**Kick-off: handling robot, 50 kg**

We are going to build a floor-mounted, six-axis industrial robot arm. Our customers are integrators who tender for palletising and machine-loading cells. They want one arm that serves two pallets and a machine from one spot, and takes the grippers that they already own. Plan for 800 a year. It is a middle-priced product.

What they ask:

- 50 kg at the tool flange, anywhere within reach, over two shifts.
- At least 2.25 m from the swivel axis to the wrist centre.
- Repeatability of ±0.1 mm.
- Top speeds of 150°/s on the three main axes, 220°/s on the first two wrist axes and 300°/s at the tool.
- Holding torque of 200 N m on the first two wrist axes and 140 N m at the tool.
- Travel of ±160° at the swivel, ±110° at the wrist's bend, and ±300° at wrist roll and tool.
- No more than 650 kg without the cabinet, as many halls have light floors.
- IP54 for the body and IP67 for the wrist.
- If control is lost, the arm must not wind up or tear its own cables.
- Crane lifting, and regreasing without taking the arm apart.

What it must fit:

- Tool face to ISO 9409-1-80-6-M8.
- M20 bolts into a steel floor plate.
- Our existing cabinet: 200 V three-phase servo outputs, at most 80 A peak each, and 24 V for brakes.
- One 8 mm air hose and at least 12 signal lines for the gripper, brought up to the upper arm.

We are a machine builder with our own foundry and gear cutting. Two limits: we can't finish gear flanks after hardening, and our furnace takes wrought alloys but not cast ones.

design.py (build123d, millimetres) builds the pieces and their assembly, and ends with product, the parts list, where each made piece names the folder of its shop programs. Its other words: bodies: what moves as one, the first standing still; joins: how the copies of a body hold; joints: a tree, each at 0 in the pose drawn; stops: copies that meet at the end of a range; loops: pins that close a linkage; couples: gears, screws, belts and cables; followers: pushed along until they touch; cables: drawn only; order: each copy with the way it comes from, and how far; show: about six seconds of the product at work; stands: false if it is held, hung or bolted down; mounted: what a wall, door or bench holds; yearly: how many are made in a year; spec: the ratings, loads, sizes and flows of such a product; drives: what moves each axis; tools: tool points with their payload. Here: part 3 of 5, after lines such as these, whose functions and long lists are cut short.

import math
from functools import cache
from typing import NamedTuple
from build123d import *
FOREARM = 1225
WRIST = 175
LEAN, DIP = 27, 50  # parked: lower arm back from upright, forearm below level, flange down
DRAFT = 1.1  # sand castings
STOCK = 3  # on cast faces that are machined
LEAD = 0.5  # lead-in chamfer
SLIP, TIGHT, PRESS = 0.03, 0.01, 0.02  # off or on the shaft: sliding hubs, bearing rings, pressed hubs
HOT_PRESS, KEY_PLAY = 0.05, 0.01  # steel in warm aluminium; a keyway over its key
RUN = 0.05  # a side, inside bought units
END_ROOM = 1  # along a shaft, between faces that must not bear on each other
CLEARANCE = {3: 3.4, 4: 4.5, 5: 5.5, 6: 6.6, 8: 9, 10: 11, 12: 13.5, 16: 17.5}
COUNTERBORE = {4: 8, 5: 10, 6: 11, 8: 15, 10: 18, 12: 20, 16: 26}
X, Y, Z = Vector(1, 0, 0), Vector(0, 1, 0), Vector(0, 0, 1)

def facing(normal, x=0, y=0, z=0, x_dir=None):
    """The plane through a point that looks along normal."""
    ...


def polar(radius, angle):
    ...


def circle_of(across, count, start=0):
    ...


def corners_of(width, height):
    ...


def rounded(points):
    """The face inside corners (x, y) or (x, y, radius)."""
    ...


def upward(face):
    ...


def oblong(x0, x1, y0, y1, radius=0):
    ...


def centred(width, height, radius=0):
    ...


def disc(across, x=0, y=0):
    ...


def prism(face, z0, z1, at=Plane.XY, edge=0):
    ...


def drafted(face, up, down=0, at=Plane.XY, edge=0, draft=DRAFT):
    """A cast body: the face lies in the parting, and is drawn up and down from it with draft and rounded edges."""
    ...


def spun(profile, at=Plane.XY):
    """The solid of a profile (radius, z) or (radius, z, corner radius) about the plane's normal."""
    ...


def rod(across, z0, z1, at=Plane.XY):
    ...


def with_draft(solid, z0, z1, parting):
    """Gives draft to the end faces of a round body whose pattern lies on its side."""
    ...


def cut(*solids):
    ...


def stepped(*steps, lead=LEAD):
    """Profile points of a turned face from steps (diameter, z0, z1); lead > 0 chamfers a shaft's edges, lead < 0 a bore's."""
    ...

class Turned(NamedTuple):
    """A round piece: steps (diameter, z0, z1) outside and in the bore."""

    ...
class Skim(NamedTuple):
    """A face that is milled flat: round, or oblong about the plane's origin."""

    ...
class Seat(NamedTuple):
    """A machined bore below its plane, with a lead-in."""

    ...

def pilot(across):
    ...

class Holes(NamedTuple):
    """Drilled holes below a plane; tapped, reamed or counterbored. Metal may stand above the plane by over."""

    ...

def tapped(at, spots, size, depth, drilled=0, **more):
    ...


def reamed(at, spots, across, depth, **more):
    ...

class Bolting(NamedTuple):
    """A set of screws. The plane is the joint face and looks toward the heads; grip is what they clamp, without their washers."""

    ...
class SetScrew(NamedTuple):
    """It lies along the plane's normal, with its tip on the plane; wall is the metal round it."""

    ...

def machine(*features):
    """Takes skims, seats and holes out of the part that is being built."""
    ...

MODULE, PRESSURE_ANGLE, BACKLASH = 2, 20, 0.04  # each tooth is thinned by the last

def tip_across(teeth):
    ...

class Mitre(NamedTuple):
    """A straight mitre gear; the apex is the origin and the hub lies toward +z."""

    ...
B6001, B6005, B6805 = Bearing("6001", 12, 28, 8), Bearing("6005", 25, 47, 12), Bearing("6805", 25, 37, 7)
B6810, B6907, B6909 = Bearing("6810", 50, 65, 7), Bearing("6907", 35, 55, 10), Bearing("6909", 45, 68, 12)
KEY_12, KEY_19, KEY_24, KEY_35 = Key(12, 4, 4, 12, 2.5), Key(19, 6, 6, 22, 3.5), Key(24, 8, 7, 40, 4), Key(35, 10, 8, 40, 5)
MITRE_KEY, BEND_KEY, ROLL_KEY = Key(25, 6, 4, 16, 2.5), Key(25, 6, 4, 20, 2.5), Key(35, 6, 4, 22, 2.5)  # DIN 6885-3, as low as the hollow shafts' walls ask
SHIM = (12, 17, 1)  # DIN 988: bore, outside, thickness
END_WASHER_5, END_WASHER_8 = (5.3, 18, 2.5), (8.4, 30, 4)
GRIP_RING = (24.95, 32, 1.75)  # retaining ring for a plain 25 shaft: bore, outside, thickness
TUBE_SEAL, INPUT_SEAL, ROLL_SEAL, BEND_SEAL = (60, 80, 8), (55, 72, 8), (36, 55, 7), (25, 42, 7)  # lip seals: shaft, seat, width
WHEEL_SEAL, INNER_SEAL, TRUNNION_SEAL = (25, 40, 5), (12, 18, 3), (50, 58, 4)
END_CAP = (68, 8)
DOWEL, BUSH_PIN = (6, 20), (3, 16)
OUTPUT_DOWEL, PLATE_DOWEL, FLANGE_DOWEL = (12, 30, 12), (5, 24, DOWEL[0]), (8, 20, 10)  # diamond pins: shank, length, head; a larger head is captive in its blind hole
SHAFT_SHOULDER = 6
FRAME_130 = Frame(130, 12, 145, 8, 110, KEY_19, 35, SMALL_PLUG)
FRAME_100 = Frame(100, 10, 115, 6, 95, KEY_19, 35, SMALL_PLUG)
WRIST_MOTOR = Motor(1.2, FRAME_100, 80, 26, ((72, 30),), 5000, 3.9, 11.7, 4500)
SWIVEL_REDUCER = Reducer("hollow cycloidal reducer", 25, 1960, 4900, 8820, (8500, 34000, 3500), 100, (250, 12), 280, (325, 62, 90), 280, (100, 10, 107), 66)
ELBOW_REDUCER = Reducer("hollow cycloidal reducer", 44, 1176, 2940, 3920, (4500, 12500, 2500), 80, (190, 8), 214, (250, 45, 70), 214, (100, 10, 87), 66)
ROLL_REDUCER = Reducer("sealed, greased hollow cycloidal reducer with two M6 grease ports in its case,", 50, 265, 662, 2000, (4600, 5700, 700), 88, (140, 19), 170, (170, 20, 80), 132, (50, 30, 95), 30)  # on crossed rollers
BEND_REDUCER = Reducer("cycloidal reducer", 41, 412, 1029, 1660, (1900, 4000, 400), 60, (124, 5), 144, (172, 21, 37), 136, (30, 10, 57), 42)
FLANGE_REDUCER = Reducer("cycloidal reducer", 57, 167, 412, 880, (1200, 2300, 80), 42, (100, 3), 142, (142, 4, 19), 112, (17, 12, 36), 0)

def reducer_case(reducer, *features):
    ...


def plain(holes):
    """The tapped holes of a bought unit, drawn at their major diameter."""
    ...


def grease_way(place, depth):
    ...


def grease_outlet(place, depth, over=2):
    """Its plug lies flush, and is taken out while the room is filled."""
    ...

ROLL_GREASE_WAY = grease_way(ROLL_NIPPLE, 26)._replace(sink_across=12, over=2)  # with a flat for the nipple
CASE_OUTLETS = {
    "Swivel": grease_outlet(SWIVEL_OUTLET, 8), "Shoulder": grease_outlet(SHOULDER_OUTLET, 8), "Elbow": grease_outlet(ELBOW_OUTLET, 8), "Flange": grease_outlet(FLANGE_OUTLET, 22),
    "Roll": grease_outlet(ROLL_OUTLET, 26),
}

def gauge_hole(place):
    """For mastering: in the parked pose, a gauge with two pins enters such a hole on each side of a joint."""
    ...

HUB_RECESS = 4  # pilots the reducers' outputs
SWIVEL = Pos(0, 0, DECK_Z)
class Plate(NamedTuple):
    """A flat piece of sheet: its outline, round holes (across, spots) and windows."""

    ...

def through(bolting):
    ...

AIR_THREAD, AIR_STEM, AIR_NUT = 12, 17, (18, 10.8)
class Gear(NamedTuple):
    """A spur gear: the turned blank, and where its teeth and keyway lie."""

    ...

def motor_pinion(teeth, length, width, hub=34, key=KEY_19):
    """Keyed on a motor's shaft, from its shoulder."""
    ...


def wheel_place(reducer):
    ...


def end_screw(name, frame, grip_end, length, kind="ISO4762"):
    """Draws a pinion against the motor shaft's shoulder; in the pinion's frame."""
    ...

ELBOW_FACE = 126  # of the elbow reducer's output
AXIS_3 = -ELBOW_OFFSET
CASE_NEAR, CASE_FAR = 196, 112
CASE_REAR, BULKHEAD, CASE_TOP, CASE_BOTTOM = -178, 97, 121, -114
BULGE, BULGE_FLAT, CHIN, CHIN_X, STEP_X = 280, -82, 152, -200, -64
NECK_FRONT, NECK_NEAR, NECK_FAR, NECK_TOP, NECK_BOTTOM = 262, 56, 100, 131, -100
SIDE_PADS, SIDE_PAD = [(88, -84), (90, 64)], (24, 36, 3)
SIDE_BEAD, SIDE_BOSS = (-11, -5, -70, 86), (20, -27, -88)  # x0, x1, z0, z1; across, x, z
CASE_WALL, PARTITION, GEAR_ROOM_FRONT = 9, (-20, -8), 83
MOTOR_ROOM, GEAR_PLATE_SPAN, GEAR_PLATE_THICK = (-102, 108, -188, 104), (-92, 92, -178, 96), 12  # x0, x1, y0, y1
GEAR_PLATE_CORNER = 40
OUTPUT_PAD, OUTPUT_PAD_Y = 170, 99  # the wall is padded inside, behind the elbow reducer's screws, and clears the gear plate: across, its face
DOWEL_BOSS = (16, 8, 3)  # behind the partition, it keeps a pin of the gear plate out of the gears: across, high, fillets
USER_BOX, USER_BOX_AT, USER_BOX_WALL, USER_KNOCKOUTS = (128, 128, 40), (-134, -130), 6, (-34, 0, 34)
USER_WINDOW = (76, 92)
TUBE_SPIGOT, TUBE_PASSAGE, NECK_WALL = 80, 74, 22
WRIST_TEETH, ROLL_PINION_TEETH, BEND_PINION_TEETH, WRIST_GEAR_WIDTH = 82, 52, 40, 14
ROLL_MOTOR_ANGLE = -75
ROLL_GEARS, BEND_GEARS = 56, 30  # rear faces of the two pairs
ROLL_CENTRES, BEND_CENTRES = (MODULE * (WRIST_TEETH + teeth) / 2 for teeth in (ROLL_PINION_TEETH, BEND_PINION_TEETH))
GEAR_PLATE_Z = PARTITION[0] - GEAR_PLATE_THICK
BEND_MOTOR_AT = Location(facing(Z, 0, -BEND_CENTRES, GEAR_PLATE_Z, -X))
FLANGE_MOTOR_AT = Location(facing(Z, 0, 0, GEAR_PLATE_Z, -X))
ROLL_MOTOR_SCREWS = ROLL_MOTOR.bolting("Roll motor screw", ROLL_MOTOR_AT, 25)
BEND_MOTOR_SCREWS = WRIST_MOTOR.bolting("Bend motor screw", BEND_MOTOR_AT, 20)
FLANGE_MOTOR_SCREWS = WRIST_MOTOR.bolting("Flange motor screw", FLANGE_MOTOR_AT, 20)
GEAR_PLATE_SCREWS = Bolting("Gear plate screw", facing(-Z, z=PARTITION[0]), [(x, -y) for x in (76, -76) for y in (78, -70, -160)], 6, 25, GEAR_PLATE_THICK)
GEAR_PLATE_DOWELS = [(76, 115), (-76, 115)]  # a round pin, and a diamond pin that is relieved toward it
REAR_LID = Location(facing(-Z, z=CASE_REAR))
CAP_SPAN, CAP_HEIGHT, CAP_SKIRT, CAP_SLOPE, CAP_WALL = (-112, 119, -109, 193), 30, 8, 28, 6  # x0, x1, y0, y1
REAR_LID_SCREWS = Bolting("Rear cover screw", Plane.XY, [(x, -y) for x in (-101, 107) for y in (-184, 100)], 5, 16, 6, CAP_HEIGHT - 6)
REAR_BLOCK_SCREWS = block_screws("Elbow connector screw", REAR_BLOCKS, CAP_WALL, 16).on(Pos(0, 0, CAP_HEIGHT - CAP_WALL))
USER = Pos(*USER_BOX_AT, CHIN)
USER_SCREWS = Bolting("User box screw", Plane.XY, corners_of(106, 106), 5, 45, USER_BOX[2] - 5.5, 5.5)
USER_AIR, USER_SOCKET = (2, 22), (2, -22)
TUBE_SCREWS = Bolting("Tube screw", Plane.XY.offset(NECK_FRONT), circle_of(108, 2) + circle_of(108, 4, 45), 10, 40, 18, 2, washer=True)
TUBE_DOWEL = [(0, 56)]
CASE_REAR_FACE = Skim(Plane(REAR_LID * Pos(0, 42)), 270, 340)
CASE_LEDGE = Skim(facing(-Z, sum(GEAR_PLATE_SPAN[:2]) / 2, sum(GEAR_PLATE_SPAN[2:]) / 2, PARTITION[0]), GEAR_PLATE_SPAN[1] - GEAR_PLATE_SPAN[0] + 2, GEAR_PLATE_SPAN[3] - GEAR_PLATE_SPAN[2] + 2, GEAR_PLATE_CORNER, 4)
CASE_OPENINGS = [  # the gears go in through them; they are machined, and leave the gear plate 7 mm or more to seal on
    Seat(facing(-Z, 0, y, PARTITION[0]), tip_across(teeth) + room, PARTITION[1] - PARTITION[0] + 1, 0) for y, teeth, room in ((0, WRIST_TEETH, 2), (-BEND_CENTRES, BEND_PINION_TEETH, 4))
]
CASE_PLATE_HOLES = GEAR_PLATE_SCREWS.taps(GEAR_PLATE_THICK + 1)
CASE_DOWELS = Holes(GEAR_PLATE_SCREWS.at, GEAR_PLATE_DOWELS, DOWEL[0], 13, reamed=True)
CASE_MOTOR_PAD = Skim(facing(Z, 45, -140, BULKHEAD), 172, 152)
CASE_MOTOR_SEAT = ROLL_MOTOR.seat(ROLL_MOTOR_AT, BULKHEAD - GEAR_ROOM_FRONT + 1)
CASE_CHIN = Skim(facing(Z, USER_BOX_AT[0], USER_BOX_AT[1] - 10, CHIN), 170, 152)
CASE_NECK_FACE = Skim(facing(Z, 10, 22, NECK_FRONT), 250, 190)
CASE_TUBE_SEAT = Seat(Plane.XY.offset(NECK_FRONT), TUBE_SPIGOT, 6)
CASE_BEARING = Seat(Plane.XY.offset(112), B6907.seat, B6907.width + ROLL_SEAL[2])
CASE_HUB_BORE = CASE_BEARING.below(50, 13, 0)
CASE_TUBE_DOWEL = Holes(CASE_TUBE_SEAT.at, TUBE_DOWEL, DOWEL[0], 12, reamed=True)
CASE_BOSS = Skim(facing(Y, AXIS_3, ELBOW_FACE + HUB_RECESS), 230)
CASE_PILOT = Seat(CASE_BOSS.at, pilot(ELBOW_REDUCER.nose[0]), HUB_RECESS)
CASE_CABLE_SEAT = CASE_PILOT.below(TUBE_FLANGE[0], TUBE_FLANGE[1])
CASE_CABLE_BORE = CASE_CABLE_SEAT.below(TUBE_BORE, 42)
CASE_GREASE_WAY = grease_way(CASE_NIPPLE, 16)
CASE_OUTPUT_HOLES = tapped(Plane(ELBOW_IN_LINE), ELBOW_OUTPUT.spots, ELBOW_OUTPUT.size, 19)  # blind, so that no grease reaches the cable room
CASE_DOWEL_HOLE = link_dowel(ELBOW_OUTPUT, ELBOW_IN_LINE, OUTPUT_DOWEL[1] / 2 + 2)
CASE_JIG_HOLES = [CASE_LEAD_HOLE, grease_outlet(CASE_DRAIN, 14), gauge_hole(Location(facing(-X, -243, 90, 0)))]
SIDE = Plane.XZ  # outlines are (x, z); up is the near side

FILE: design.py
@cache
def case_body():
    r, rear, front = BULGE / 2, CASE_REAR - 6, BULKHEAD + 6
    outline = rounded([
        (CASE_TOP, rear, 14), (CASE_TOP, front, 14), (STEP_X + 2, front, 4), (STEP_X + 2, CHIN + 6, 14), (CHIN_X - 2, CHIN + 6, 14),
        (AXIS_3 - r - 14, 14, r - 12), (AXIS_3 - 92, BULGE_FLAT, 40), (CASE_BOTTOM - 10, BULGE_FLAT, 4), (CASE_BOTTOM, rear, 14),
    ])
    neck = rounded([(NECK_TOP, 70, 12), (NECK_TOP, 222, 30), (104, NECK_FRONT + 5, 12), (NECK_BOTTOM + 6, NECK_FRONT + 5, 12), (NECK_BOTTOM, 200), (NECK_BOTTOM - 12, 70, 12)])
    with BuildPart() as body:
        add(drafted(outline, CASE_NEAR, CASE_FAR, SIDE, edge=8))
        add(drafted(neck, NECK_NEAR, NECK_FAR, SIDE, edge=10))
        add(drafted(disc(ELBOW_REDUCER.nose[0] + 20, AXIS_3), 0, ELBOW_FACE + HUB_RECESS + STOCK, SIDE))
        for spot in SIDE_PADS:
            add(drafted(Pos(*spot) * centred(*SIDE_PAD[:2], 5), SIDE_PAD[2] + 1, at=SIDE.offset(CASE_NEAR - 1), draft=20))
        for mark in (oblong(*SIDE_BEAD, 2.5), disc(*SIDE_BOSS)):
            add(drafted(mark, 2.5, at=SIDE.offset(CASE_NEAR - 1), draft=30))
    return body.part


@cache
def case_rooms():
    """Motor room, gear room and the cable room below them; and the room in the neck."""
    x0, x1, y0, y1 = MOTOR_ROOM
    r = BULGE / 2 - CASE_WALL - 4
    lower = rounded([(x0 - 6, -68, 8), (x0 - 6, CHIN - 14, 8), (CHIN_X + 14, CHIN - 14, 8), (AXIS_3 - r - 14, 14, r - 12), (AXIS_3 - 84, -68, 30)])
    across, high, blend = DOWEL_BOSS
    boss = [(0, -1), (across, -1), (across, 0), (across / 2, 0, blend), (across / 2 - high * math.tan(math.radians(2 * DRAFT)), high, blend), (0, high)]
    with BuildPart() as room:
        add(prism(oblong(x0, x1, y0, y1, 32), CASE_REAR - 12, PARTITION[0] - STOCK))
        cut(prism(disc(OUTPUT_PAD, AXIS_3), -CASE_FAR, -OUTPUT_PAD_Y, SIDE))
        add(prism(rounded([(-91, y0 + 1, 14), (x1, y0 + 1, 14), (x1, y1 - 2, 14), (-30, y1 - 2, 14), (-91, 38, 14)]), PARTITION[1], GEAR_ROOM_FRONT, edge=5))
        cut(*(spun(boss, facing(Z, x, -y, PARTITION[1])) for x, y in GEAR_PLATE_DOWELS))
        for opening in CASE_OPENINGS:
            add(rod(opening.across - 2 * STOCK, -opening.depth - 5, 6, opening.at))
        add(prism(lower, -OUTPUT_PAD_Y, -y0 - 2, SIDE, edge=5))
        add(prism(oblong(x0 - 20, x0 + 10, y0 + 34, y1 - 34, 8), -64, PARTITION[0] - 8))
        add(prism(centred(*USER_WINDOW, 12), -24, 12, Plane(USER * Pos(-10, 0))))
        add(rod(CASE_HUB_BORE.across - 2 * STOCK, GEAR_ROOM_FRONT - 1, 120))
        add(prism(rounded([(NECK_TOP - 12, 112, 10), (NECK_TOP - 12, 216, 20), (98, NECK_FRONT - NECK_WALL, 10), (NECK_BOTTOM + 16, NECK_FRONT - NECK_WALL, 10), (NECK_BOTTOM + 12, 112, 10)]), 10 - NECK_FAR, NECK_NEAR - 10, SIDE, edge=5))
        add(rod(TUBE_PASSAGE, 230, NECK_FRONT + 12))
    return room.part


def make_elbow_housing():
    with BuildPart() as case:
        add(case_body())
        cut(case_rooms())
        machine(CASE_REAR_FACE, REAR_LID_SCREWS.on(REAR_LID).taps(), CASE_LEDGE, *CASE_OPENINGS, CASE_PLATE_HOLES, CASE_DOWELS)
        machine(CASE_MOTOR_PAD, CASE_MOTOR_SEAT, ROLL_MOTOR_SCREWS.taps(BULKHEAD - GEAR_ROOM_FRONT), CASE_CHIN, USER_SCREWS.on(USER).taps())
        machine(CASE_NECK_FACE, CASE_TUBE_SEAT, CASE_BEARING, CASE_HUB_BORE, TUBE_SCREWS.taps(NECK_WALL), CASE_TUBE_DOWEL, *CASE_JIG_HOLES)
        machine(CASE_BOSS, CASE_PILOT, CASE_CABLE_SEAT, CASE_CABLE_BORE, CASE_OUTPUT_HOLES, CASE_DOWEL_HOLE, CASE_GREASE_WAY)
    return case.part


CAP_FACE = Skim(facing(-Z, 0, 42), 250, 320)


def cap_form(inset, z0, knee, top, corner):
    """A tray with a short skirt and sloping sides."""
    x0, x1, y0, y1 = CAP_SPAN
    levels = ((z0, inset - 0.3), (knee, inset), (top, inset + CAP_SLOPE * (top - knee) / (CAP_HEIGHT - CAP_SKIRT)))
    return Solid.make_loft([Pos(0, 0, z) * oblong(x0 + d, x1 - d, y0 + d, y1 - d, corner).outer_wire() for z, d in levels], ruled=True)


def cap_body():
    return cap_form(0, -STOCK, CAP_SKIRT, CAP_HEIGHT, 14)


def cap_room():
    return cap_form(9, -STOCK - 6, CAP_SKIRT - 1, CAP_HEIGHT - CAP_WALL, 36)


def make_rear_cover():
    with BuildPart() as cover:
        add(cap_body())
        cut(cap_room())
        machine(CAP_FACE, REAR_LID_SCREWS.clear(), REAR_BLOCK_SCREWS.clear())
    return cover.part


GEAR_PLATE_SEATS = [WRIST_MOTOR.seat(place, GEAR_PLATE_THICK + 0.5) for place in (BEND_MOTOR_AT, FLANGE_MOTOR_AT)]
GEAR_PLATE_HOLES = [
    GEAR_PLATE_SCREWS.clear(), BEND_MOTOR_SCREWS.taps(GEAR_PLATE_THICK), FLANGE_MOTOR_SCREWS.taps(GEAR_PLATE_THICK),
    *[reamed(facing(-Z, z=GEAR_PLATE_Z), [spot], pin[0], GEAR_PLATE_THICK + 1) for spot, pin in zip(GEAR_PLATE_DOWELS, (DOWEL, PLATE_DOWEL))],
]
GEAR_PLATE_OUTLINE = oblong(*GEAR_PLATE_SPAN, GEAR_PLATE_CORNER)


def make_gear_plate():
    with BuildPart() as plate:
        add(prism(GEAR_PLATE_OUTLINE, GEAR_PLATE_Z, PARTITION[0]))
        machine(*GEAR_PLATE_SEATS, *GEAR_PLATE_HOLES)
    return plate.part


USER_OUTLINE = centred(*USER_BOX[:2], 10)
USER_POCKETS = [Skim(facing(-Z, z=USER_BOX[2] - USER_BOX_WALL), *size, stock=USER_BOX[2]) for size in ((116, 90), (90, 116))]
USER_PORTS = [Holes(Plane.XY.offset(USER_BOX[2]), [spot], across, USER_BOX_WALL + 1) for spot, across in ((USER_AIR, AIR_THREAD + 0.5), (USER_SOCKET, 22))]
USER_SOCKET_SCREWS = Bolting("User socket screw", Plane.XY.offset(USER_BOX[2]), [(USER_SOCKET[0] + u, USER_SOCKET[1] + v) for u, v in corners_of(28, 28)], 3, 8, 3)
USER_DIMPLES = [Seat(facing(-Y, x, -USER_BOX[1] / 2, USER_BOX[2] / 2), 24, 1.5, 0) for x in USER_KNOCKOUTS]


def make_user_box():
    with BuildPart() as box:
        extrude(USER_OUTLINE, USER_BOX[2])
        machine(*USER_POCKETS, *USER_PORTS, *USER_DIMPLES, USER_SCREWS.clear(), USER_SOCKET_SCREWS.taps(USER_BOX_WALL))
    return box.part


def make_user_socket():
    with BuildPart() as socket:
        add(prism(centred(36, 36, 4), 0, 3))
        add(Turned(((21, -14, 0), (26, 0, 20))).solid())
        machine(Holes(Plane.XY.offset(3), corners_of(28, 28), CLEARANCE[3], 4))
    return socket.part


# Gears of the gear room
ROLL_BEARING_Z = CASE_BEARING.at.origin.Z - CASE_BEARING.depth
ROLL_HUB, BEND_HUB = ROLL_BEARING_Z - ROLL_GEARS, 22  # the roll wheel stops on its bearing's inner ring
WHEEL_BEARING = (WHEEL_SEAL[2] + END_ROOM, WHEEL_SEAL[2] + END_ROOM + B6805.width)  # in the roll wheel, clear behind its seal: from, to
ROLL_WHEEL = Gear(
    Turned(
        ((tip_across(WRIST_TEETH), 0, WRIST_GEAR_WIDTH), (46, WRIST_GEAR_WIDTH, ROLL_HUB - 3), (42, ROLL_HUB - 3, ROLL_HUB)),
        ((WHEEL_SEAL[1], 0, WHEEL_SEAL[2]), (B6805.seat, WHEEL_SEAL[2], WHEEL_BEARING[1]), (ROLL_KEY.shaft, WHEEL_BEARING[1], ROLL_HUB)),
    ),
    WRIST_TEETH, (0, WRIST_GEAR_WIDTH), ROLL_KEY, (0, ROLL_HUB),
)
BEND_WHEEL = Gear(
    Turned(((tip_across(WRIST_TEETH), 0, WRIST_GEAR_WIDTH), (42, WRIST_GEAR_WIDTH, BEND_HUB)), ((BEND_KEY.shaft, 0, BEND_HUB),)),
    WRIST_TEETH, (0, WRIST_GEAR_WIDTH), BEND_KEY, (0, BEND_HUB),
)
ROLL_PINION = motor_pinion(ROLL_PINION_TEETH, BULKHEAD - SHAFT_SHOULDER - ROLL_GEARS, WRIST_GEAR_WIDTH)
BEND_PINION = motor_pinion(BEND_PINION_TEETH, BEND_GEARS + WRIST_GEAR_WIDTH - GEAR_PLATE_Z - SHAFT_SHOULDER, WRIST_GEAR_WIDTH)
ROLL_END_SCREW = end_screw("Roll pinion screw", FRAME_130, ROLL_PINION.rim[1] + END_WASHER_8[2], 25, "ISO7380")
BEND_END_SCREW = end_screw("Bend pinion screw", FRAME_100, BEND_PINION.rim[1] + END_WASHER_8[2], 60, "ISO7380")
COUPLING_LENGTH, COUPLING_STEP = 50, 32
COUPLING = Turned(((34, 0, COUPLING_LENGTH),), ((KEY_19.shaft, 0, COUPLING_STEP - 4), (26, COUPLING_STEP - 4, COUPLING_STEP), (KEY_12.shaft, COUPLING_STEP, COUPLING_LENGTH)))
COUPLING_SCREW = SetScrew(facing(-X, (SLIP - KEY_19.shaft) / 2, 0, 14), 6, 8)
COUPLING_KEYWAYS = [(KEY_19, 0, COUPLING_STEP - 2), (KEY_12, COUPLING_STEP - 2, COUPLING_LENGTH)]


def make_roll_wheel():
    return ROLL_WHEEL.solid()


def make_bend_wheel():
    return BEND_WHEEL.solid()


def make_roll_pinion():
    return ROLL_PINION.solid()


def make_bend_pinion():
    return BEND_PINION.solid()


def make_coupling():
    with BuildPart() as sleeve:
        add(COUPLING.solid())
        cut(*(key.keyway(z0, z1) for key, z0, z1 in COUPLING_KEYWAYS))
        machine(COUPLING_SCREW.hole())
    return sleeve.part


# ================================================================ forearm tube, axis 4 and the forearm
TUBE, TUBE_COLLAR, TUBE_FRONT = 174, (200, 28), 520
TUBE_WALL, TUBE_WEB, TUBE_RIM, TUBE_HOLE = 8, 20, 24, 60
ROLL_FACE = TUBE_FRONT + ROLL_REDUCER.flange[2]
ROLL = Location(facing(-Z, z=ROLL_FACE))
ROLL_CASE = Bolting("Roll case screw", facing(-Z, z=ROLL_REDUCER.flange[2]), circle_of(153, 12, 15), 6, 65, 53, 7)
ROOT, ROOT_Z, RIB_END, RIB_THICK, RIB_X = 156, (582, 637), 790, 13, (35, 24)
SLIM, WAIST, TAPER_Z, FOREARM_WALL = 101, 77, (1060, 1150), 7
FOREARM_PADS, FOREARM_PAD = (925, 1060), (30, 57)
HEAD, HEAD_CORNER, HEAD_NEAR, HEAD_FAR = (86, 44, 44), 17, 45, 40  # wide, back, front
HEAD_FLANGE, BEND_FACE, HEAD_LIP = 132, 52, 3
ROLL_OUTPUT = Bolting("Forearm screw", facing(-Z), circle_of(124, 6, 30), 8, 50, 35, washer=True)
MARK, MARK_SIDE, MARK_HOLES = (26, 14, 1), (82, 76), 16  # plate; flats on the reducer and on the forearm
MARK_PLACES = [Location(facing(-Y, 0, -side, z)) for side, z in zip(MARK_SIDE, (ROOT_Z[0] - 10, ROOT_Z[0] + 8))]
MARK_SCREWS = [Bolting(name, Plane(place), [(u * MARK_HOLES / 2, 0) for u in (1, -1)], 3, 5, MARK[2], kind="ISO7380") for name, place in zip(("Fixed mark screw", "Moving mark screw"), MARK_PLACES)]

SMALL_MITRE = Mitre(2.5, 16, 8, 22, 32, KEY_12)
LARGE_MITRE = Mitre(3, 20, 10, 38, 62, MITRE_KEY)
MITRE_LAND = 29  # raised on the large hub's back, which so bears only on an inner ring or the input's shoulder
MITRE_FRONT = SMALL_MITRE.blank()[0][1]
MITRE_SEAT = SMALL_MITRE.back + SHIM[2]  # from the apex to the first bearing
MITRE_END = MITRE_FRONT + 0.5  # the short shafts end within their mitres, so that each screw clamps the hub
MITRE_SCREW = Bolting("Mitre screw", facing(-Z, z=MITRE_END), [(0, 0)], 5, 12, END_WASHER_5[2] + MITRE_END - MITRE_FRONT, kind="ISO7380")
# A cartridge's nose is pressed in until its body stands on a machined face; the ram bears on its collar, which is wider than the gear above it
CARTRIDGE_NOSE, CARTRIDGE, CARTRIDGE_END, CARTRIDGE_COLLAR = 44, B6810.bore, 64, (56, 2.5)
COLLAR_ROOM = 3

TUBE_REAR_FACE = Skim(facing(-Z, z=NECK_FRONT), TUBE_COLLAR[0] + 6)
TUBE_FRONT_FACE = Skim(Plane.XY.offset(TUBE_FRONT), TUBE + 10)
TUBE_PILOT = Seat(TUBE_FRONT_FACE.at, pilot(ROLL_REDUCER.spigot), TUBE_RIM + 8)
TUBE_RELIEF = Seat(facing(-Z, *polar(ROLL_CENTRES, ROLL_MOTOR_ANGLE), NECK_FRONT), 2 * ROLL_CENTRES - TUBE - 2, TUBE_COLLAR[1] + 8, 0)  # lets the roll motor out
TUBE_DOWEL_HOLE = Holes(TUBE_REAR_FACE.at, [(x, -y) for x, y in TUBE_DOWEL], DOWEL[0], 12, reamed=True)
TUBE_SPIGOT_SHAPE = Turned(((TUBE_SPIGOT - SLIP, NECK_FRONT - 5, NECK_FRONT + 1),))


@cache
def tube_body():
    rear, front, r, collar = NECK_FRONT - STOCK - 2, TUBE_FRONT + STOCK + 2, TUBE / 2, TUBE_COLLAR[0] / 2
    shoulder, spigot = NECK_FRONT + TUBE_COLLAR[1], TUBE_SPIGOT_SHAPE.outside[0][1] - STOCK - 1
    with BuildPart() as body:
        add(with_draft(spun([(0, rear - 1), (collar, rear - 1), (collar, shoulder - 6, 5), (r, shoulder, 6), (r, front + 1), (0, front + 1)]), rear, front, Plane.YZ))
        add(with_draft(rod(TUBE_SPIGOT + 2 * STOCK, spigot - 1, NECK_FRONT + 5), spigot, NECK_FRONT + 4, Plane.YZ))
    return body.part


@cache
def tube_room():
    r, rim = TUBE / 2 - TUBE_WALL, ROLL_REDUCER.spigot / 2 - STOCK
    web = NECK_FRONT + TUBE_WEB
    return spun([(0, NECK_FRONT - 20), (TUBE_HOLE / 2, NECK_FRONT - 20), (TUBE_HOLE / 2, web), (r, web, 8), (r, TUBE_FRONT - TUBE_RIM - 14, 8), (rim, TUBE_FRONT - TUBE_RIM), (rim, TUBE_FRONT + 12), (0, TUBE_FRONT + 12)])


def make_forearm_tube():
    with BuildPart() as tube:
        add(tube_body())
        cut(rod(TUBE_COLLAR[0] + 6, NECK_FRONT - 20, NECK_FRONT))
        add(TUBE_SPIGOT_SHAPE.solid())
        cut(tube_room())
        machine(TUBE_FRONT_FACE, TUBE_PILOT, TUBE_RELIEF, ROLL_CASE.on(ROLL).taps(), TUBE_SCREWS.clear(), TUBE_DOWEL_HOLE)
    return tube.part


def make_roll_case():
    with BuildPart() as case:
        add(reducer_case(ROLL_REDUCER, ROLL_CASE.clear(), plain(MARK_SCREWS[0].on(ROLL.inverse()).taps()), CASE_OUTLETS["Roll"], ROLL_GREASE_WAY))
        cut(Skim(Plane(ROLL.inverse() * MARK_PLACES[0]), 60, 20, 1).solid())
    return case.part


def make_roll_input():
    with BuildPart() as sleeve:
        add(ROLL_REDUCER.journal())
        cut(rod(ROLL_KEY.shaft, *ROLL_REDUCER.shaft[1:]), ROLL_KEY.keyway(*ROLL_REDUCER.shaft[1:]))
    return sleeve.part


CENTRE = Pos(0, 0, FOREARM)
BEND = Location(facing(Y, y=BEND_FACE))  # about the wrist centre
BEND_OUTPUT = Bolting("Bend output screw", Plane.XY, circle_of(108, 12, 15), 6, 60, 49, BEND_REDUCER.length - 2 - 49)
FOREARM_REAR = Skim(facing(-Z, z=ROOT_Z[0]), ROOT + 8)
FOREARM_PILOT = Seat(FOREARM_REAR.at, pilot(ROLL_REDUCER.nose[0]), ROLL_FACE - ROOT_Z[0])
ROOT_FLOAT = 2  # either side of the root bearing, whose outer ring slides as the forearm warms
FOREARM_ROOT_BEARING = FOREARM_PILOT.below(B6005.across, B6005.width + 2 * ROOT_FLOAT)
FOREARM_FRONT = Skim(facing(Z, 0, -12, FOREARM + HEAD[2]), 130, 100)
FOREARM_MOUTH = Seat(Plane.XY.offset(FOREARM + HEAD[2]), END_CAP[0], END_CAP[1])
FOREARM_HEAD_BORE = FOREARM_MOUTH.below(END_CAP[0] - 3, 72, 0)  # the mitres run in machined bores
FOREARM_CROSS_BORE = Seat(facing(Y, 0, BEND_FACE, FOREARM), FOREARM_HEAD_BORE.across + 1, 37, 0)
FOREARM_BEARING = Seat(Plane.XY.offset(FOREARM - LARGE_MITRE.back + 6), B6005.across, B6005.width + 6)  # its floor takes the mitre's thrust, and sets the mesh
FOREARM_SEAL = FOREARM_BEARING.below(BEND_SEAL[1], BEND_SEAL[2] + 2)
FOREARM_NECK = 34  # cored, behind the seal
FOREARM_FLANGE = Skim(facing(Y, 0, BEND_FACE + HEAD_LIP, FOREARM), HEAD_FLANGE + 8)
FOREARM_BEND_PILOT = Seat(FOREARM_FLANGE.at, pilot(BEND_REDUCER.nose[0]), HEAD_LIP)
FOREARM_NEAR = Skim(facing(-Y, 0, -HEAD_NEAR, FOREARM), 124)
FOREARM_TRUNNION = Seat(FOREARM_NEAR.at, CARTRIDGE_NOSE, HEAD_NEAR - MITRE_SEAT + 2)
FOREARM_MARK = Skim(Plane(MARK_PLACES[1] * Pos(0, -4)), 60, 26)
FOREARM_SCREW_HOLES = ROLL_OUTPUT.on(ROLL).clear()

FOREARM_SCREW_FLATS = [  # for the washers, milled from the side
    Skim(facing(Y * math.copysign(1, y), x, y - math.copysign(8.5, y), ROLL_FACE + ROLL_OUTPUT.grip + 5.5), 25, 11, 4, ROOT / 2 - abs(y) + 8.5 - abs(x) / 5) for x, y in ROLL_OUTPUT.spots
]
FOREARM_MARK_HOLES = MARK_SCREWS[1].taps(8)
CARTRIDGE_SCREW_Y = -(HEAD_NEAR + MITRE_SEAT) / 2  # a set screw locks each cartridge
NOSE_RADIUS = (CARTRIDGE_NOSE + HOT_PRESS) / 2
FOREARM_SET_SCREW = SetScrew(facing(X, NOSE_RADIUS, CARTRIDGE_SCREW_Y, FOREARM), 16, (HEAD[0] - CARTRIDGE_NOSE) / 2)
# A sunk screw is tightened on its head, and its end stands before the outer ring of the front bearing
BEARING_SCREW = Bolting("Bearing screw", facing(-Y, 0, 5.5 - WAIST / 2, FOREARM - LARGE_MITRE.back + 2.6), [(0, 0)], 5, 12, 0, 5.5)
FOREARM_BEARING_HOLE = tapped(BEARING_SCREW.at.offset(BEARING_SCREW.sink), BEARING_SCREW.spots, BEARING_SCREW.size, 20, sink_across=COUNTERBORE[BEARING_SCREW.size], sink=BEARING_SCREW.sink, over=1)
BEND_DRAIN = Location(facing(-X, 0.5 - HEAD[0] / 2, 10, FOREARM))
BEND_GAUGE = Rot(0, DIP - 90, 0) * Location(facing(-Z))  # about the wrist centre
FOREARM_JIG_HOLES = [FOREARM_SET_SCREW.hole(), grease_outlet(BEND_DRAIN, 12), gauge_hole(CENTRE * Pos(0, 46) * BEND_GAUGE * Pos(0, 0, HEAD_FLANGE / 2))]


@cache
def forearm_body():
    (z0, z1), slim, waist = ROOT_Z, SLIM / 2, WAIST / 2
    wide, back, front = HEAD
    head = Plane.XZ.shift_origin((0, 0, FOREARM))
    with BuildPart() as ribs:
        add(drafted(oblong(-ROOT / 2, ROOT / 2, z1 - 10, RIB_END + 10), RIB_THICK / 2, RIB_THICK / 2, Plane.XZ))
        for way in (1, -1):
            rib = [(way * (x + side * (RIB_THICK / 2 + 1)), z) for x, z, side in ((RIB_X[0], z1 - 10, -1), (RIB_X[0], z1 - 10, 1), (RIB_X[1], RIB_END + 10, 1), (RIB_X[1], RIB_END + 10, -1))]
            add(drafted(rounded(rib), ROOT / 2, ROOT / 2, Plane.XZ))
        add(spun([(0, z1 - 8), (ROOT / 2 - 2, z1 - 8), (ROOT / 2 - 2, z1 + 2), (slim - 1, RIB_END), (0, RIB_END)]), mode=Mode.INTERSECT)
    with BuildPart() as body:
        add(spun([
            (0, z0 - 6), (ROOT / 2, z0 - STOCK), (ROOT / 2, z1 - 1.5, 2), (slim + 1, z1 + 0.5, 3), (slim, RIB_END + 20),
            (slim, TAPER_Z[0], 250), (waist, TAPER_Z[1], 150), (waist, FOREARM - 20), (0, FOREARM - 20),
        ]))
        add(ribs.part)
        add(drafted(oblong(-wide / 2, wide / 2, -back, front + STOCK + 1, HEAD_CORNER), HEAD_NEAR + STOCK, HEAD_FAR + 1, head))
        add(drafted(oblong(-waist + 4, waist - 4, -HEAD_FLANGE / 2 - 2, 0, 20), 0, HEAD_FAR + 1, head))
        add(drafted(disc(HEAD_FLANGE + 0.6), 0, BEND_FACE + HEAD_LIP + STOCK - HEAD_FAR, head.offset(-HEAD_FAR)))
        for z in FOREARM_PADS:
            add(drafted(oblong(slim - 10, FOREARM_PAD[1], z - FOREARM_PAD[0] / 2, z + FOREARM_PAD[0] / 2, 3), 16, 16, Plane.XZ, edge=2))
    return body.part


@cache
def forearm_room():
    slim, waist, seat, mouth = SLIM / 2 - FOREARM_WALL, WAIST / 2 - FOREARM_WALL, B6005.across / 2 - STOCK, FOREARM_HEAD_BORE.across / 2 - STOCK
    bearing = FOREARM - LARGE_MITRE.back
    with BuildPart() as room:
        add(spun([
            (0, ROOT_Z[0] - 14), (ROLL_REDUCER.nose[0] / 2 - STOCK, ROOT_Z[0] - 14), (ROLL_REDUCER.nose[0] / 2 - STOCK, ROLL_FACE - STOCK), (seat, ROLL_FACE - STOCK), (seat, ROLL_FACE + 22),
            (slim, ROLL_FACE + 56, 10), (slim, TAPER_Z[0], 250), (waist, TAPER_Z[1] - 20, 10), (FOREARM_NECK / 2, bearing - 25), (FOREARM_NECK / 2, bearing - 9), (seat, bearing - 9),
            (seat, bearing + 6), (seat + 5, bearing + 6), (seat + 5, FOREARM - 32), (mouth, FOREARM - 32), (mouth, FOREARM + HEAD[2] + 12), (0, FOREARM + HEAD[2] + 12),
        ]))
        add(rod(2 * mouth + 1, -MITRE_SEAT, BEND_FACE + 14, facing(Y, z=FOREARM)))
    return room.part


def make_forearm():
    with BuildPart() as forearm:
        add(forearm_body())
        cut(forearm_room())
        machine(FOREARM_REAR, FOREARM_PILOT, FOREARM_ROOT_BEARING, FOREARM_SCREW_HOLES, *FOREARM_SCREW_FLATS, FOREARM_FRONT, FOREARM_MOUTH, FOREARM_HEAD_BORE, FOREARM_BEARING, FOREARM_SEAL)
        machine(FOREARM_FLANGE, FOREARM_BEND_PILOT, FOREARM_CROSS_BORE, BEND_OUTPUT.on(CENTRE * BEND).taps(BEND_FACE - HEAD_FAR))
        machine(FOREARM_NEAR, FOREARM_TRUNNION, FOREARM_MARK, FOREARM_MARK_HOLES, FOREARM_BEARING_HOLE, *FOREARM_JIG_HOLES)
    return forearm.part


ZERO_MARK = Plate(centred(*MARK[:2], 1), MARK[2], (through(MARK_SCREWS[0]),))
MARK_TICK = (0.3, 0.3)  # wide, deep


@cache
def make_zero_mark():
    with BuildPart() as mark:
        add(ZERO_MARK.solid())
        cut(prism(centred(MARK_TICK[0], MARK[1]), MARK[2] - MARK_TICK[1], MARK[2]))
    return mark.part


class Shaft(NamedTuple):
    """A long shaft: its turned form, and its keys with their middles."""

    form: Turned
    keys: tuple

    def solid(self, *features):
        with BuildPart() as shaft:
            add(Turned(self.form.outside).solid())
            for step in self.form.inside:  # as drawn
                cut(rod(*step))
            cut(*(key.solid(z) for key, z in self.keys))
            machine(*features)
        return shaft.part


def along(start, *steps):
    """Steps (diameter, z0, z1) from (diameter, end) pairs."""
    ends = [start, *(end for _, end in steps)]
    return tuple((across, z0, z1) for (across, z1), z0 in zip(steps, ends))


# The three concentric shafts. Their bearings have one sliding ring or clearance C3, and a lip seal closes each gap between the shafts
ROLL_SHAFT_Z, ROLL_INPUT_Z = (ROLL_GEARS + WHEEL_BEARING[1] + 1, ROLL_FACE - 45), ROLL_FACE - ROLL_REDUCER.shaft[2]
ROLL_SEAL_Z, ROLL_SEAL_LAND = ROLL_BEARING_Z + B6907.width, ROLL_SEAL[0] - 0.06
ROLL_SHAFT = Shaft(  # its bearing locates it, and its front end slides in the reducer's input
    Turned(along(ROLL_SHAFT_Z[0], (35 + PRESS, ROLL_SEAL_Z), (ROLL_SEAL_LAND, ROLL_SEAL_Z + 10), (36, ROLL_INPUT_Z - END_ROOM), (35 - SLIP, ROLL_SHAFT_Z[1])), ((28, *ROLL_SHAFT_Z),)),
    ((ROLL_KEY, ROLL_SHAFT_Z[0] + 13), (ROLL_KEY, ROLL_SHAFT_Z[1] - 16)),
)
BEND_SHAFT_Z, BEND_BEARING_Z = (BEND_GEARS - 3.5, FOREARM - MITRE_SEAT - B6001.width - 1), FOREARM - LARGE_MITRE.back - B6005.width
ROOT_BEARING_Z = ROLL_FACE + ROOT_FLOAT
GRIP_RING_Z = (BEND_GEARS - GRIP_RING[2] - RUN, BEND_GEARS + BEND_HUB + RUN)
BEND_SHAFT = Shaft(  # the mitre is pressed on with a mandrel that stops on the shaft's end, and the front bearing lies against the mitre
    Turned(
        along(
            BEND_SHAFT_Z[0], (25 - SLIP, ROLL_GEARS - 1), (B6805.sliding, ROLL_SHAFT_Z[0]),
            (24.6, ROOT_BEARING_Z - 1), (25 + TIGHT, ROOT_BEARING_Z + B6005.width + 1), (24.6, BEND_BEARING_Z - FOREARM_SEAL.depth - 2), (25 + 1.5 * TIGHT, BEND_SHAFT_Z[1]),
        ),
        ((17.4, *BEND_SHAFT_Z),),
    ),
    ((BEND_KEY, BEND_GEARS + BEND_HUB / 2), (MITRE_KEY, BEND_SHAFT_Z[1] - 12)),
)
BEND_SHAFT_SEATS = [reamed(facing(way, z=z), [(0, 0)], INNER_SEAL[1], INNER_SEAL[2]) for way, z in zip((-Z, Z), BEND_SHAFT_Z)]
FLANGE_SHAFT_Z = (GEAR_PLATE_Z + SHAFT_SHOULDER + COUPLING_STEP + 1, FOREARM - MITRE_FRONT)
FLANGE_SHAFT = Shaft(  # it has no shoulder to clamp against: its mitre is pressed on, flush with the end
    Turned(along(FLANGE_SHAFT_Z[0], (12 - SLIP, FLANGE_SHAFT_Z[0] + 18), (12 + TIGHT, FOREARM - SMALL_MITRE.back), (12 + PRESS, FLANGE_SHAFT_Z[1]))),
    ((KEY_12, FLANGE_SHAFT_Z[0] + 9), (KEY_12, FOREARM - (SMALL_MITRE.back + MITRE_FRONT) / 2)),
)
FLANGE_SHAFT_TAP = MITRE_SCREW.taps()._replace(at=Plane.XY.offset(FLANGE_SHAFT_Z[1]))
STEADY_LENGTH, STEADY_Z = 16, (400, 790)  # acetal bushes, pinned on the inner shaft, run in the middle one
STEADY_BUSH = Turned(((17.1, 0, STEADY_LENGTH),), ((11.95, 0, STEADY_LENGTH),))
STEADY_HOLE = Holes(facing(X, 9, 0, STEADY_LENGTH / 2), [(0, 0)], BUSH_PIN[0], 18)
FLANGE_SHAFT_PIN_HOLES = STEADY_HOLE._replace(spots=[(0, z) for z in STEADY_Z], reamed=True)


def make_roll_shaft():
    return ROLL_SHAFT.solid()


def make_bend_shaft():
    return BEND_SHAFT.solid(*BEND_SHAFT_SEATS)


def make_flange_shaft():
    return FLANGE_SHAFT.solid(FLANGE_SHAFT_TAP, FLANGE_SHAFT_PIN_HOLES)


@cache
def make_steady_bush():
    with BuildPart() as bush:
        add(STEADY_BUSH.solid())
        machine(STEADY_HOLE)
    return bush.part


def mitre_bore(mitre):
    front = mitre.blank()[0][1]
    if mitre is LARGE_MITRE:  # holds the inner shaft's bearing
        return (B6001.seat, front, MITRE_SEAT + B6001.width), (mitre.key.shaft, MITRE_SEAT + B6001.width, mitre.back)
    return ((mitre.key.shaft, front, mitre.back),)


def mitre_profile(mitre):
    rim, back, land = mitre.blank(), mitre.back, []
    if mitre is LARGE_MITRE:
        back -= END_ROOM
        land = [(MITRE_LAND / 2 + END_ROOM, back), (MITRE_LAND / 2, mitre.back)]
    return [*rim, (mitre.hub / 2, rim[-1][1]), (mitre.hub / 2, back - LEAD), (mitre.hub / 2 - LEAD, back), *land]


def mitre_gear(mitre):
    with BuildPart() as gear:
        add(spun(mitre_profile(mitre) + stepped(*mitre_bore(mitre), lead=-LEAD)[::-1]))
        cut(*mitre.gaps())
        cut(mitre.key.keyway(0, mitre.back))
    return gear.part


@cache
def make_small_mitre():
    return mitre_gear(SMALL_MITRE)


@cache
def make_large_mitre():
    return mitre_gear(LARGE_MITRE)


# ================================================================ wrist, axes 5 and 6 (z to the flange, y along the bend axis)
TRAIN_TEETH, TRAIN_WIDTH = 23, 12  # three equal spur gears
IDLER_Z = MODULE * TRAIN_TEETH
UPPER_Z = 2 * IDLER_Z
TRAIN_Y = CARTRIDGE_END + 1
RING, RING_Y = 176, (57, BEND_FACE + BEND_REDUCER.flange[1])
CHEEK, CHEEK_Z, CHEEK_INNER, CHEEK_END_CORNER = 98, (-38, 136), HEAD_NEAR + 2, 14
BARREL, NOSE, NOSE_Z = 62, 144, (102, 112)
GEAR_COVER_HEIGHT, GEAR_COVER_BEVEL, GEAR_COVER_ROOM = 21, 5, 17
TOOL_FLANGE, TOOL_THICK = 100, 14  # ISO 9409-1-80-6-M8
TOOL_CIRCLE, TOOL_PILOT, TOOL_DOWEL, TOOL_SPIGOT = 80, (50, 6), FLANGE_DOWEL[0], (40, 3)
FLANGE = Location(facing(-Z, z=WRIST - TOOL_THICK))
NOSE_FRONT = WRIST - TOOL_THICK - FLANGE_REDUCER.flange[2]
FLANGE_CASE = Bolting("Flange case screw", facing(-Z, z=FLANGE_REDUCER.flange[2]), circle_of(128, 8, 22.5), 5, 20, 9.5, 5.5)
TOOL_SCREWS = Bolting("Tool flange screw", Plane.XY, [polar(TOOL_CIRCLE / 2, angle) for angle in (60, 120, 240, 300)], 8, 20, 5.5, TOOL_THICK - 5.5)
TOOL = FLANGE * Rot(180, 0, 0)
GREASE_LIP, GREASE_TOP = 8, 32
BEND_CASE = Bolting("Bend case screw", Plane.XY.offset(BEND_REDUCER.flange[1]), circle_of(159, 12, 15), 6, 40, BEND_REDUCER.flange[2] - BEND_REDUCER.flange[1] + GREASE_LIP)
GEAR_LID = Location(facing(-Y, y=-CARTRIDGE_END))
GEAR_LID_SCREWS = Bolting("Gear cover screw", Plane.XY, [(x, z) for x in (-39, 39) for z in (-24, IDLER_Z + 20, 122)], 4, 20, 12, GEAR_COVER_HEIGHT - 12)

WRIST_NEAR = Skim(Plane(GEAR_LID * Pos(0, 50)), 130, 210)
WRIST_BEARING = Seat(Plane(GEAR_LID), B6810.seat, COLLAR_ROOM + B6810.width)
WRIST_SEAL = WRIST_BEARING.below(TRUNNION_SEAL[1], TRUNNION_SEAL[2] + 0.3)
WRIST_TRUNNION_HOLE = WRIST_SEAL.below(CARTRIDGE + 3, 5, 0)
WRIST_COLLAR = Seat(Plane(GEAR_LID * Pos(0, UPPER_Z)), CARTRIDGE_COLLAR[0] + 1, COLLAR_ROOM)
WRIST_SLEEVE = WRIST_COLLAR.below(CARTRIDGE + 2 * SLIP, CARTRIDGE_END - COLLAR_ROOM - HEAD_NEAR)
WRIST_CARTRIDGE = WRIST_SLEEVE.below(CARTRIDGE_NOSE, HEAD_NEAR - 4)
IDLER_NOSE = (10, 15)
WRIST_IDLER_HOLE = Holes(Plane(GEAR_LID), [(0, IDLER_Z)], IDLER_NOSE[0], 19, reamed=True)
WRIST_RING = Skim(facing(Y, 0, RING_Y[1], 15), RING + 12, RING + 42)
WRIST_RING_SEAT = Seat(facing(Y, y=RING_Y[1]), pilot(BEND_REDUCER.body), RING_Y[1] - RING_Y[0] + 1)
WRIST_FRONT = Skim(Plane.XY.offset(NOSE_FRONT), NOSE + 12)
WRIST_PILOT = Seat(WRIST_FRONT.at, pilot(FLANGE_REDUCER.spigot), FLANGE_REDUCER.length - FLANGE_REDUCER.flange[2] + 0.2)
WRIST_MITRE_ROOM = WRIST_PILOT.below(48, 26, 0)
FLANGE_NIPPLE = Location(facing(Y, 0, RING_Y[1], UPPER_Z + 8))
WRIST_GREASE_WAY = grease_way(FLANGE_NIPPLE, 54)
WRIST_SET_SCREW = SetScrew(facing(X, NOSE_RADIUS, CARTRIDGE_SCREW_Y, UPPER_Z), 8, (BARREL - CARTRIDGE_NOSE) / 2 + 1)
WRIST_JIG_HOLES = [  # the gauge of axis 6 sits in the tool flange's pilot and dowel hole
    WRIST_SET_SCREW.hole(), gauge_hole(Location(facing(-Z, 0, sum(RING_Y) / 2, -RING / 2))), gauge_hole(Location(facing(X, NOSE / 2, 0, NOSE_FRONT - 10))),
]


@cache
def wrist_body():
    """Cast about the plane x = 0."""
    across, r, half = Plane.YZ, RING / 2, CHEEK / 2
    with BuildPart() as near:
        add(drafted(oblong(-CARTRIDGE_END - STOCK - 1, -CHEEK_INNER, CHEEK_Z[0] - 1, CHEEK_Z[1] + 1), half + 1, half + 1, across))
        add(prism(oblong(-half, half, CHEEK_Z[0] - 1.5, CHEEK_Z[1] + 1.5, CHEEK_END_CORNER), 40, 80, Plane.XZ), mode=Mode.INTERSECT)
    with BuildPart() as far:
        add(drafted(oblong(RING_Y[0] - 0.5, RING_Y[1] + 5, -r - 5, NOSE_Z[1] + 4), r + 1, r + 1, across))
        add(prism(wrist_cheek(), -90, -50, Plane.XZ), mode=Mode.INTERSECT)
    with BuildPart() as body:
        add([near.part, far.part])
        nose = spun([(0, NOSE_Z[0] - 2), (40, NOSE_Z[0]), (NOSE / 2, NOSE_Z[1], 6), (NOSE / 2, NOSE_FRONT + 6), (0, NOSE_FRONT + 6)])
        add(nose & drafted(oblong(-CARTRIDGE_END - STOCK - 1.5, r, UPPER_Z, NOSE_FRONT + STOCK + 2), r, r, across))
        add(spun([(0, -60), (BARREL / 2, -60), (BARREL / 2, 20), (BARREL / 2 - 10, 34), (BARREL / 2 - 10, 66), (0, 66)], facing(Y, z=UPPER_Z)))
        add(drafted(oblong(-58, 64, UPPER_Z, NOSE_Z[1] + 2), BARREL / 2 - 1, BARREL / 2 - 1, across))
    return body.part


def wrist_cheek():
    """The ring on the far side, running out into the nose."""
    r, end, half = RING / 2, NOSE_Z[1] + 10, NOSE / 2 - 6
    lean = math.degrees(math.atan2(end, half) - math.acos(r / math.hypot(end, half)))
    x, z = polar(r, lean)
    return upward(Face(Wire([Edge.make_three_point_arc((-x, z), (0, -r), (x, z)), *Wire.make_polygon([(x, z), (half, end), (-half, end), (-x, z)], close=False).edges()])))


@cache
def wrist_rooms():
    return rod(WRIST_RING_SEAT.across - 2 * STOCK, -22, 10, WRIST_RING_SEAT.at), rod(WRIST_PILOT.across - 2 * STOCK, STOCK - WRIST_PILOT.depth, 10, WRIST_FRONT.at)


def make_wrist_body():
    with BuildPart() as wrist:
        add(wrist_body())
        cut(*wrist_rooms())
        machine(WRIST_NEAR, WRIST_BEARING, WRIST_SEAL, WRIST_TRUNNION_HOLE, WRIST_COLLAR, WRIST_SLEEVE, WRIST_CARTRIDGE, WRIST_IDLER_HOLE, GEAR_LID_SCREWS.on(GEAR_LID).taps())
        machine(WRIST_RING, WRIST_RING_SEAT, BEND_CASE.on(BEND).taps(RING_Y[1] - RING_Y[0]), WRIST_GREASE_WAY, *WRIST_JIG_HOLES)
        machine(WRIST_FRONT, WRIST_PILOT, WRIST_MITRE_ROOM, FLANGE_CASE.on(FLANGE).taps())
    return wrist.part


GEAR_COVER_OUTLINE = oblong(1 - CHEEK / 2, CHEEK / 2 - 1, CHEEK_Z[0] + 1, CHEEK_Z[1] - 1, CHEEK_END_CORNER)
GEAR_COVER_POCKET = Skim(facing(-Z, 0, IDLER_Z, GEAR_COVER_ROOM), 62, UPPER_Z + 62, 30, GEAR_COVER_ROOM + 1)
TRAIN_NIPPLE = Location(facing(-X, 1 - CHEEK / 2, UPPER_Z + 8, GEAR_COVER_ROOM / 2))
TRAIN_DRAIN = Location(facing(X, CHEEK / 2 - 1, 0, GEAR_COVER_ROOM / 2))  # at the other end of the train
GEAR_COVER_WAYS = [grease_way(place, 20) for place in (TRAIN_NIPPLE, TRAIN_DRAIN)]


def make_gear_cover():
    with BuildPart() as cover:
        extrude(GEAR_COVER_OUTLINE, GEAR_COVER_HEIGHT)
        chamfer(cover.edges().group_by(Axis.Z)[-1], GEAR_COVER_BEVEL)
        machine(GEAR_COVER_POCKET, GEAR_LID_SCREWS.clear(), *GEAR_COVER_WAYS)
    return cover.part


GREASE_INSIDE = GREASE_TOP - 5
GREASE_COVER = Turned(((BEND_REDUCER.flange[0], 0, GREASE_LIP), (BEND_REDUCER.spigot + 10, GREASE_LIP, GREASE_TOP)))
GREASE_COVER_ROOM = Seat(facing(-Z), pilot(BEND_REDUCER.spigot), GREASE_INSIDE)
GREASE_LID = BEND * Pos(0, 0, BEND_REDUCER.flange[2])
GREASE_COVER_HOLES = [Holes(Plane.XY.offset(GREASE_LIP), BEND_CASE.spots, CLEARANCE[6], GREASE_LIP + 1), grease_way(Pos(0, 0, GREASE_TOP), 10)]


def make_grease_cover():
    with BuildPart() as cover:
        add(GREASE_COVER.solid())
        machine(GREASE_COVER_ROOM, *GREASE_COVER_HOLES)
    return cover.part


TOOL_BLANK = Turned(((TOOL_SPIGOT[0] - SLIP, -TOOL_SPIGOT[1], 0), (TOOL_FLANGE, 0, TOOL_THICK)))
TOOL_FACE = Plane.XY.offset(TOOL_THICK)
TOOL_SEAT = Seat(TOOL_FACE, *TOOL_PILOT)
TOOL_DOWELS = Holes(TOOL_FACE, circle_of(TOOL_CIRCLE, 2), TOOL_DOWEL, TOOL_THICK + 1, reamed=True)
TOOL_HOLES = [tapped(TOOL_FACE, circle_of(TOOL_CIRCLE, 6, 30), 8, TOOL_THICK + 2.5, TOOL_THICK + 5), TOOL_DOWELS, TOOL_SCREWS.clear()]


def make_tool_flange():
    with BuildPart() as flange:
        add(TOOL_BLANK.solid())
        machine(TOOL_SEAT, *TOOL_HOLES)
    return flange.part


# Cross shafts in their cartridges, from the mitres' apex outward
CARTRIDGE_SEAT = B6001.across + PRESS  # the outer rings slide in it, also when the nose is pressed in
CARTRIDGE_SHAPE = Turned(
    along(MITRE_SEAT, (CARTRIDGE_NOSE + HOT_PRESS, HEAD_NEAR), (B6810.sliding, CARTRIDGE_END - CARTRIDGE_COLLAR[1]), (CARTRIDGE_COLLAR[0], CARTRIDGE_END)),
    along(MITRE_SEAT, (CARTRIDGE_SEAT, MITRE_SEAT + B6001.width), (24, CARTRIDGE_END - B6001.width), (CARTRIDGE_SEAT, CARTRIDGE_END)),
)
CROSS_SPACER = (12.1, SHIM[1], CARTRIDGE_END - MITRE_SEAT - 2 * B6001.width)  # between the inner rings, so that the mitre's screw doesn't load the balls
TRAIN_RIM = (TRAIN_Y, TRAIN_Y + TRAIN_WIDTH)
CROSS_SHAFT = Gear(Turned(along(MITRE_END, (12 - 2 * TIGHT, SMALL_MITRE.back), (12 + TIGHT, CARTRIDGE_END), (SHIM[1], TRAIN_Y), (tip_across(TRAIN_TEETH), TRAIN_RIM[1]))), TRAIN_TEETH, TRAIN_RIM)
CROSS_KEY_Z = (MITRE_FRONT + SMALL_MITRE.back) / 2
IDLER = Gear(Turned(((tip_across(TRAIN_TEETH), *TRAIN_RIM),), along(TRAIN_Y, (B6001.seat, TRAIN_Y + B6001.width), (24, TRAIN_RIM[1]))), TRAIN_TEETH, TRAIN_RIM)
IDLER_PIN = Turned(along(CARTRIDGE_END - IDLER_NOSE[1], (IDLER_NOSE[0] + PRESS, CARTRIDGE_END), (B6001.sliding, TRAIN_Y + B6001.width), (SHIM[1], CARTRIDGE_END + GEAR_COVER_ROOM - 0.2)))  # the cover keeps it in


@cache
def make_cartridge():
    with BuildPart() as sleeve:
        add(CARTRIDGE_SHAPE.solid())
    return sleeve.part


@cache
def make_cross_shaft():
    with BuildPart() as shaft:
        add(CROSS_SHAFT.solid(MITRE_SCREW.taps()))
        cut(KEY_12.solid(CROSS_KEY_Z))
    return shaft.part


def make_idler():
    return IDLER.solid()


def make_idler_pin():
    with BuildPart() as pin:
        add(IDLER_PIN.solid())
    return pin.part


BEND_MITRE = Pos(0, 0, -BEND_FACE)  # the apex, in the reducer's frame
FLANGE_MITRE = Pos(0, 0, WRIST - TOOL_THICK - UPPER_Z) * Rot(180, 0, 0)


def make_bend_input():
    end = MITRE_SEAT + B6001.width + 1
    with BuildPart() as shaft:
        add(BEND_REDUCER.journal())
        add(BEND_MITRE * Turned(((25 + PRESS, end, LARGE_MITRE.back + 1),)).solid())
        add(BEND_MITRE * MITRE_KEY.solid(end + 10))
    return shaft.part


def make_flange_input():
    with BuildPart() as shaft:
        add(FLANGE_REDUCER.journal())
        add(FLANGE_MITRE * Turned(((12 - 2 * TIGHT, MITRE_END, MITRE_SEAT + 1),)).solid())
        cut(FLANGE_MITRE * KEY_12.solid(CROSS_KEY_Z))
        machine(plain(MITRE_SCREW.on(FLANGE_MITRE).taps()))
    return shaft.part


FLANGE_OUTPUT_FEATURES = [
    plain(TOOL_SCREWS.on(Rot(180, 0, 0)).taps()), Seat(facing(-Z), TOOL_SPIGOT[0], TOOL_SPIGOT[1] + 1),
    Holes(facing(-Z), TOOL_DOWELS.spots[1:], FLANGE_DOWEL[2], FLANGE_DOWEL[1] / 2 + 0.5), Seat(Plane.XY.offset(FLANGE_REDUCER.length), 28, FLANGE_REDUCER.length - FLANGE_REDUCER.shaft[2], 0),
]


# ================================================================ where the turning parts stand, each gear in mesh with the one before
SEAT, FLIP = Pos(0, 0, SHAFT_SHOULDER), Rot(180, 0, 0)
SWIVEL_WHEEL_AT = SWIVEL * wheel_place(SWIVEL_REDUCER)
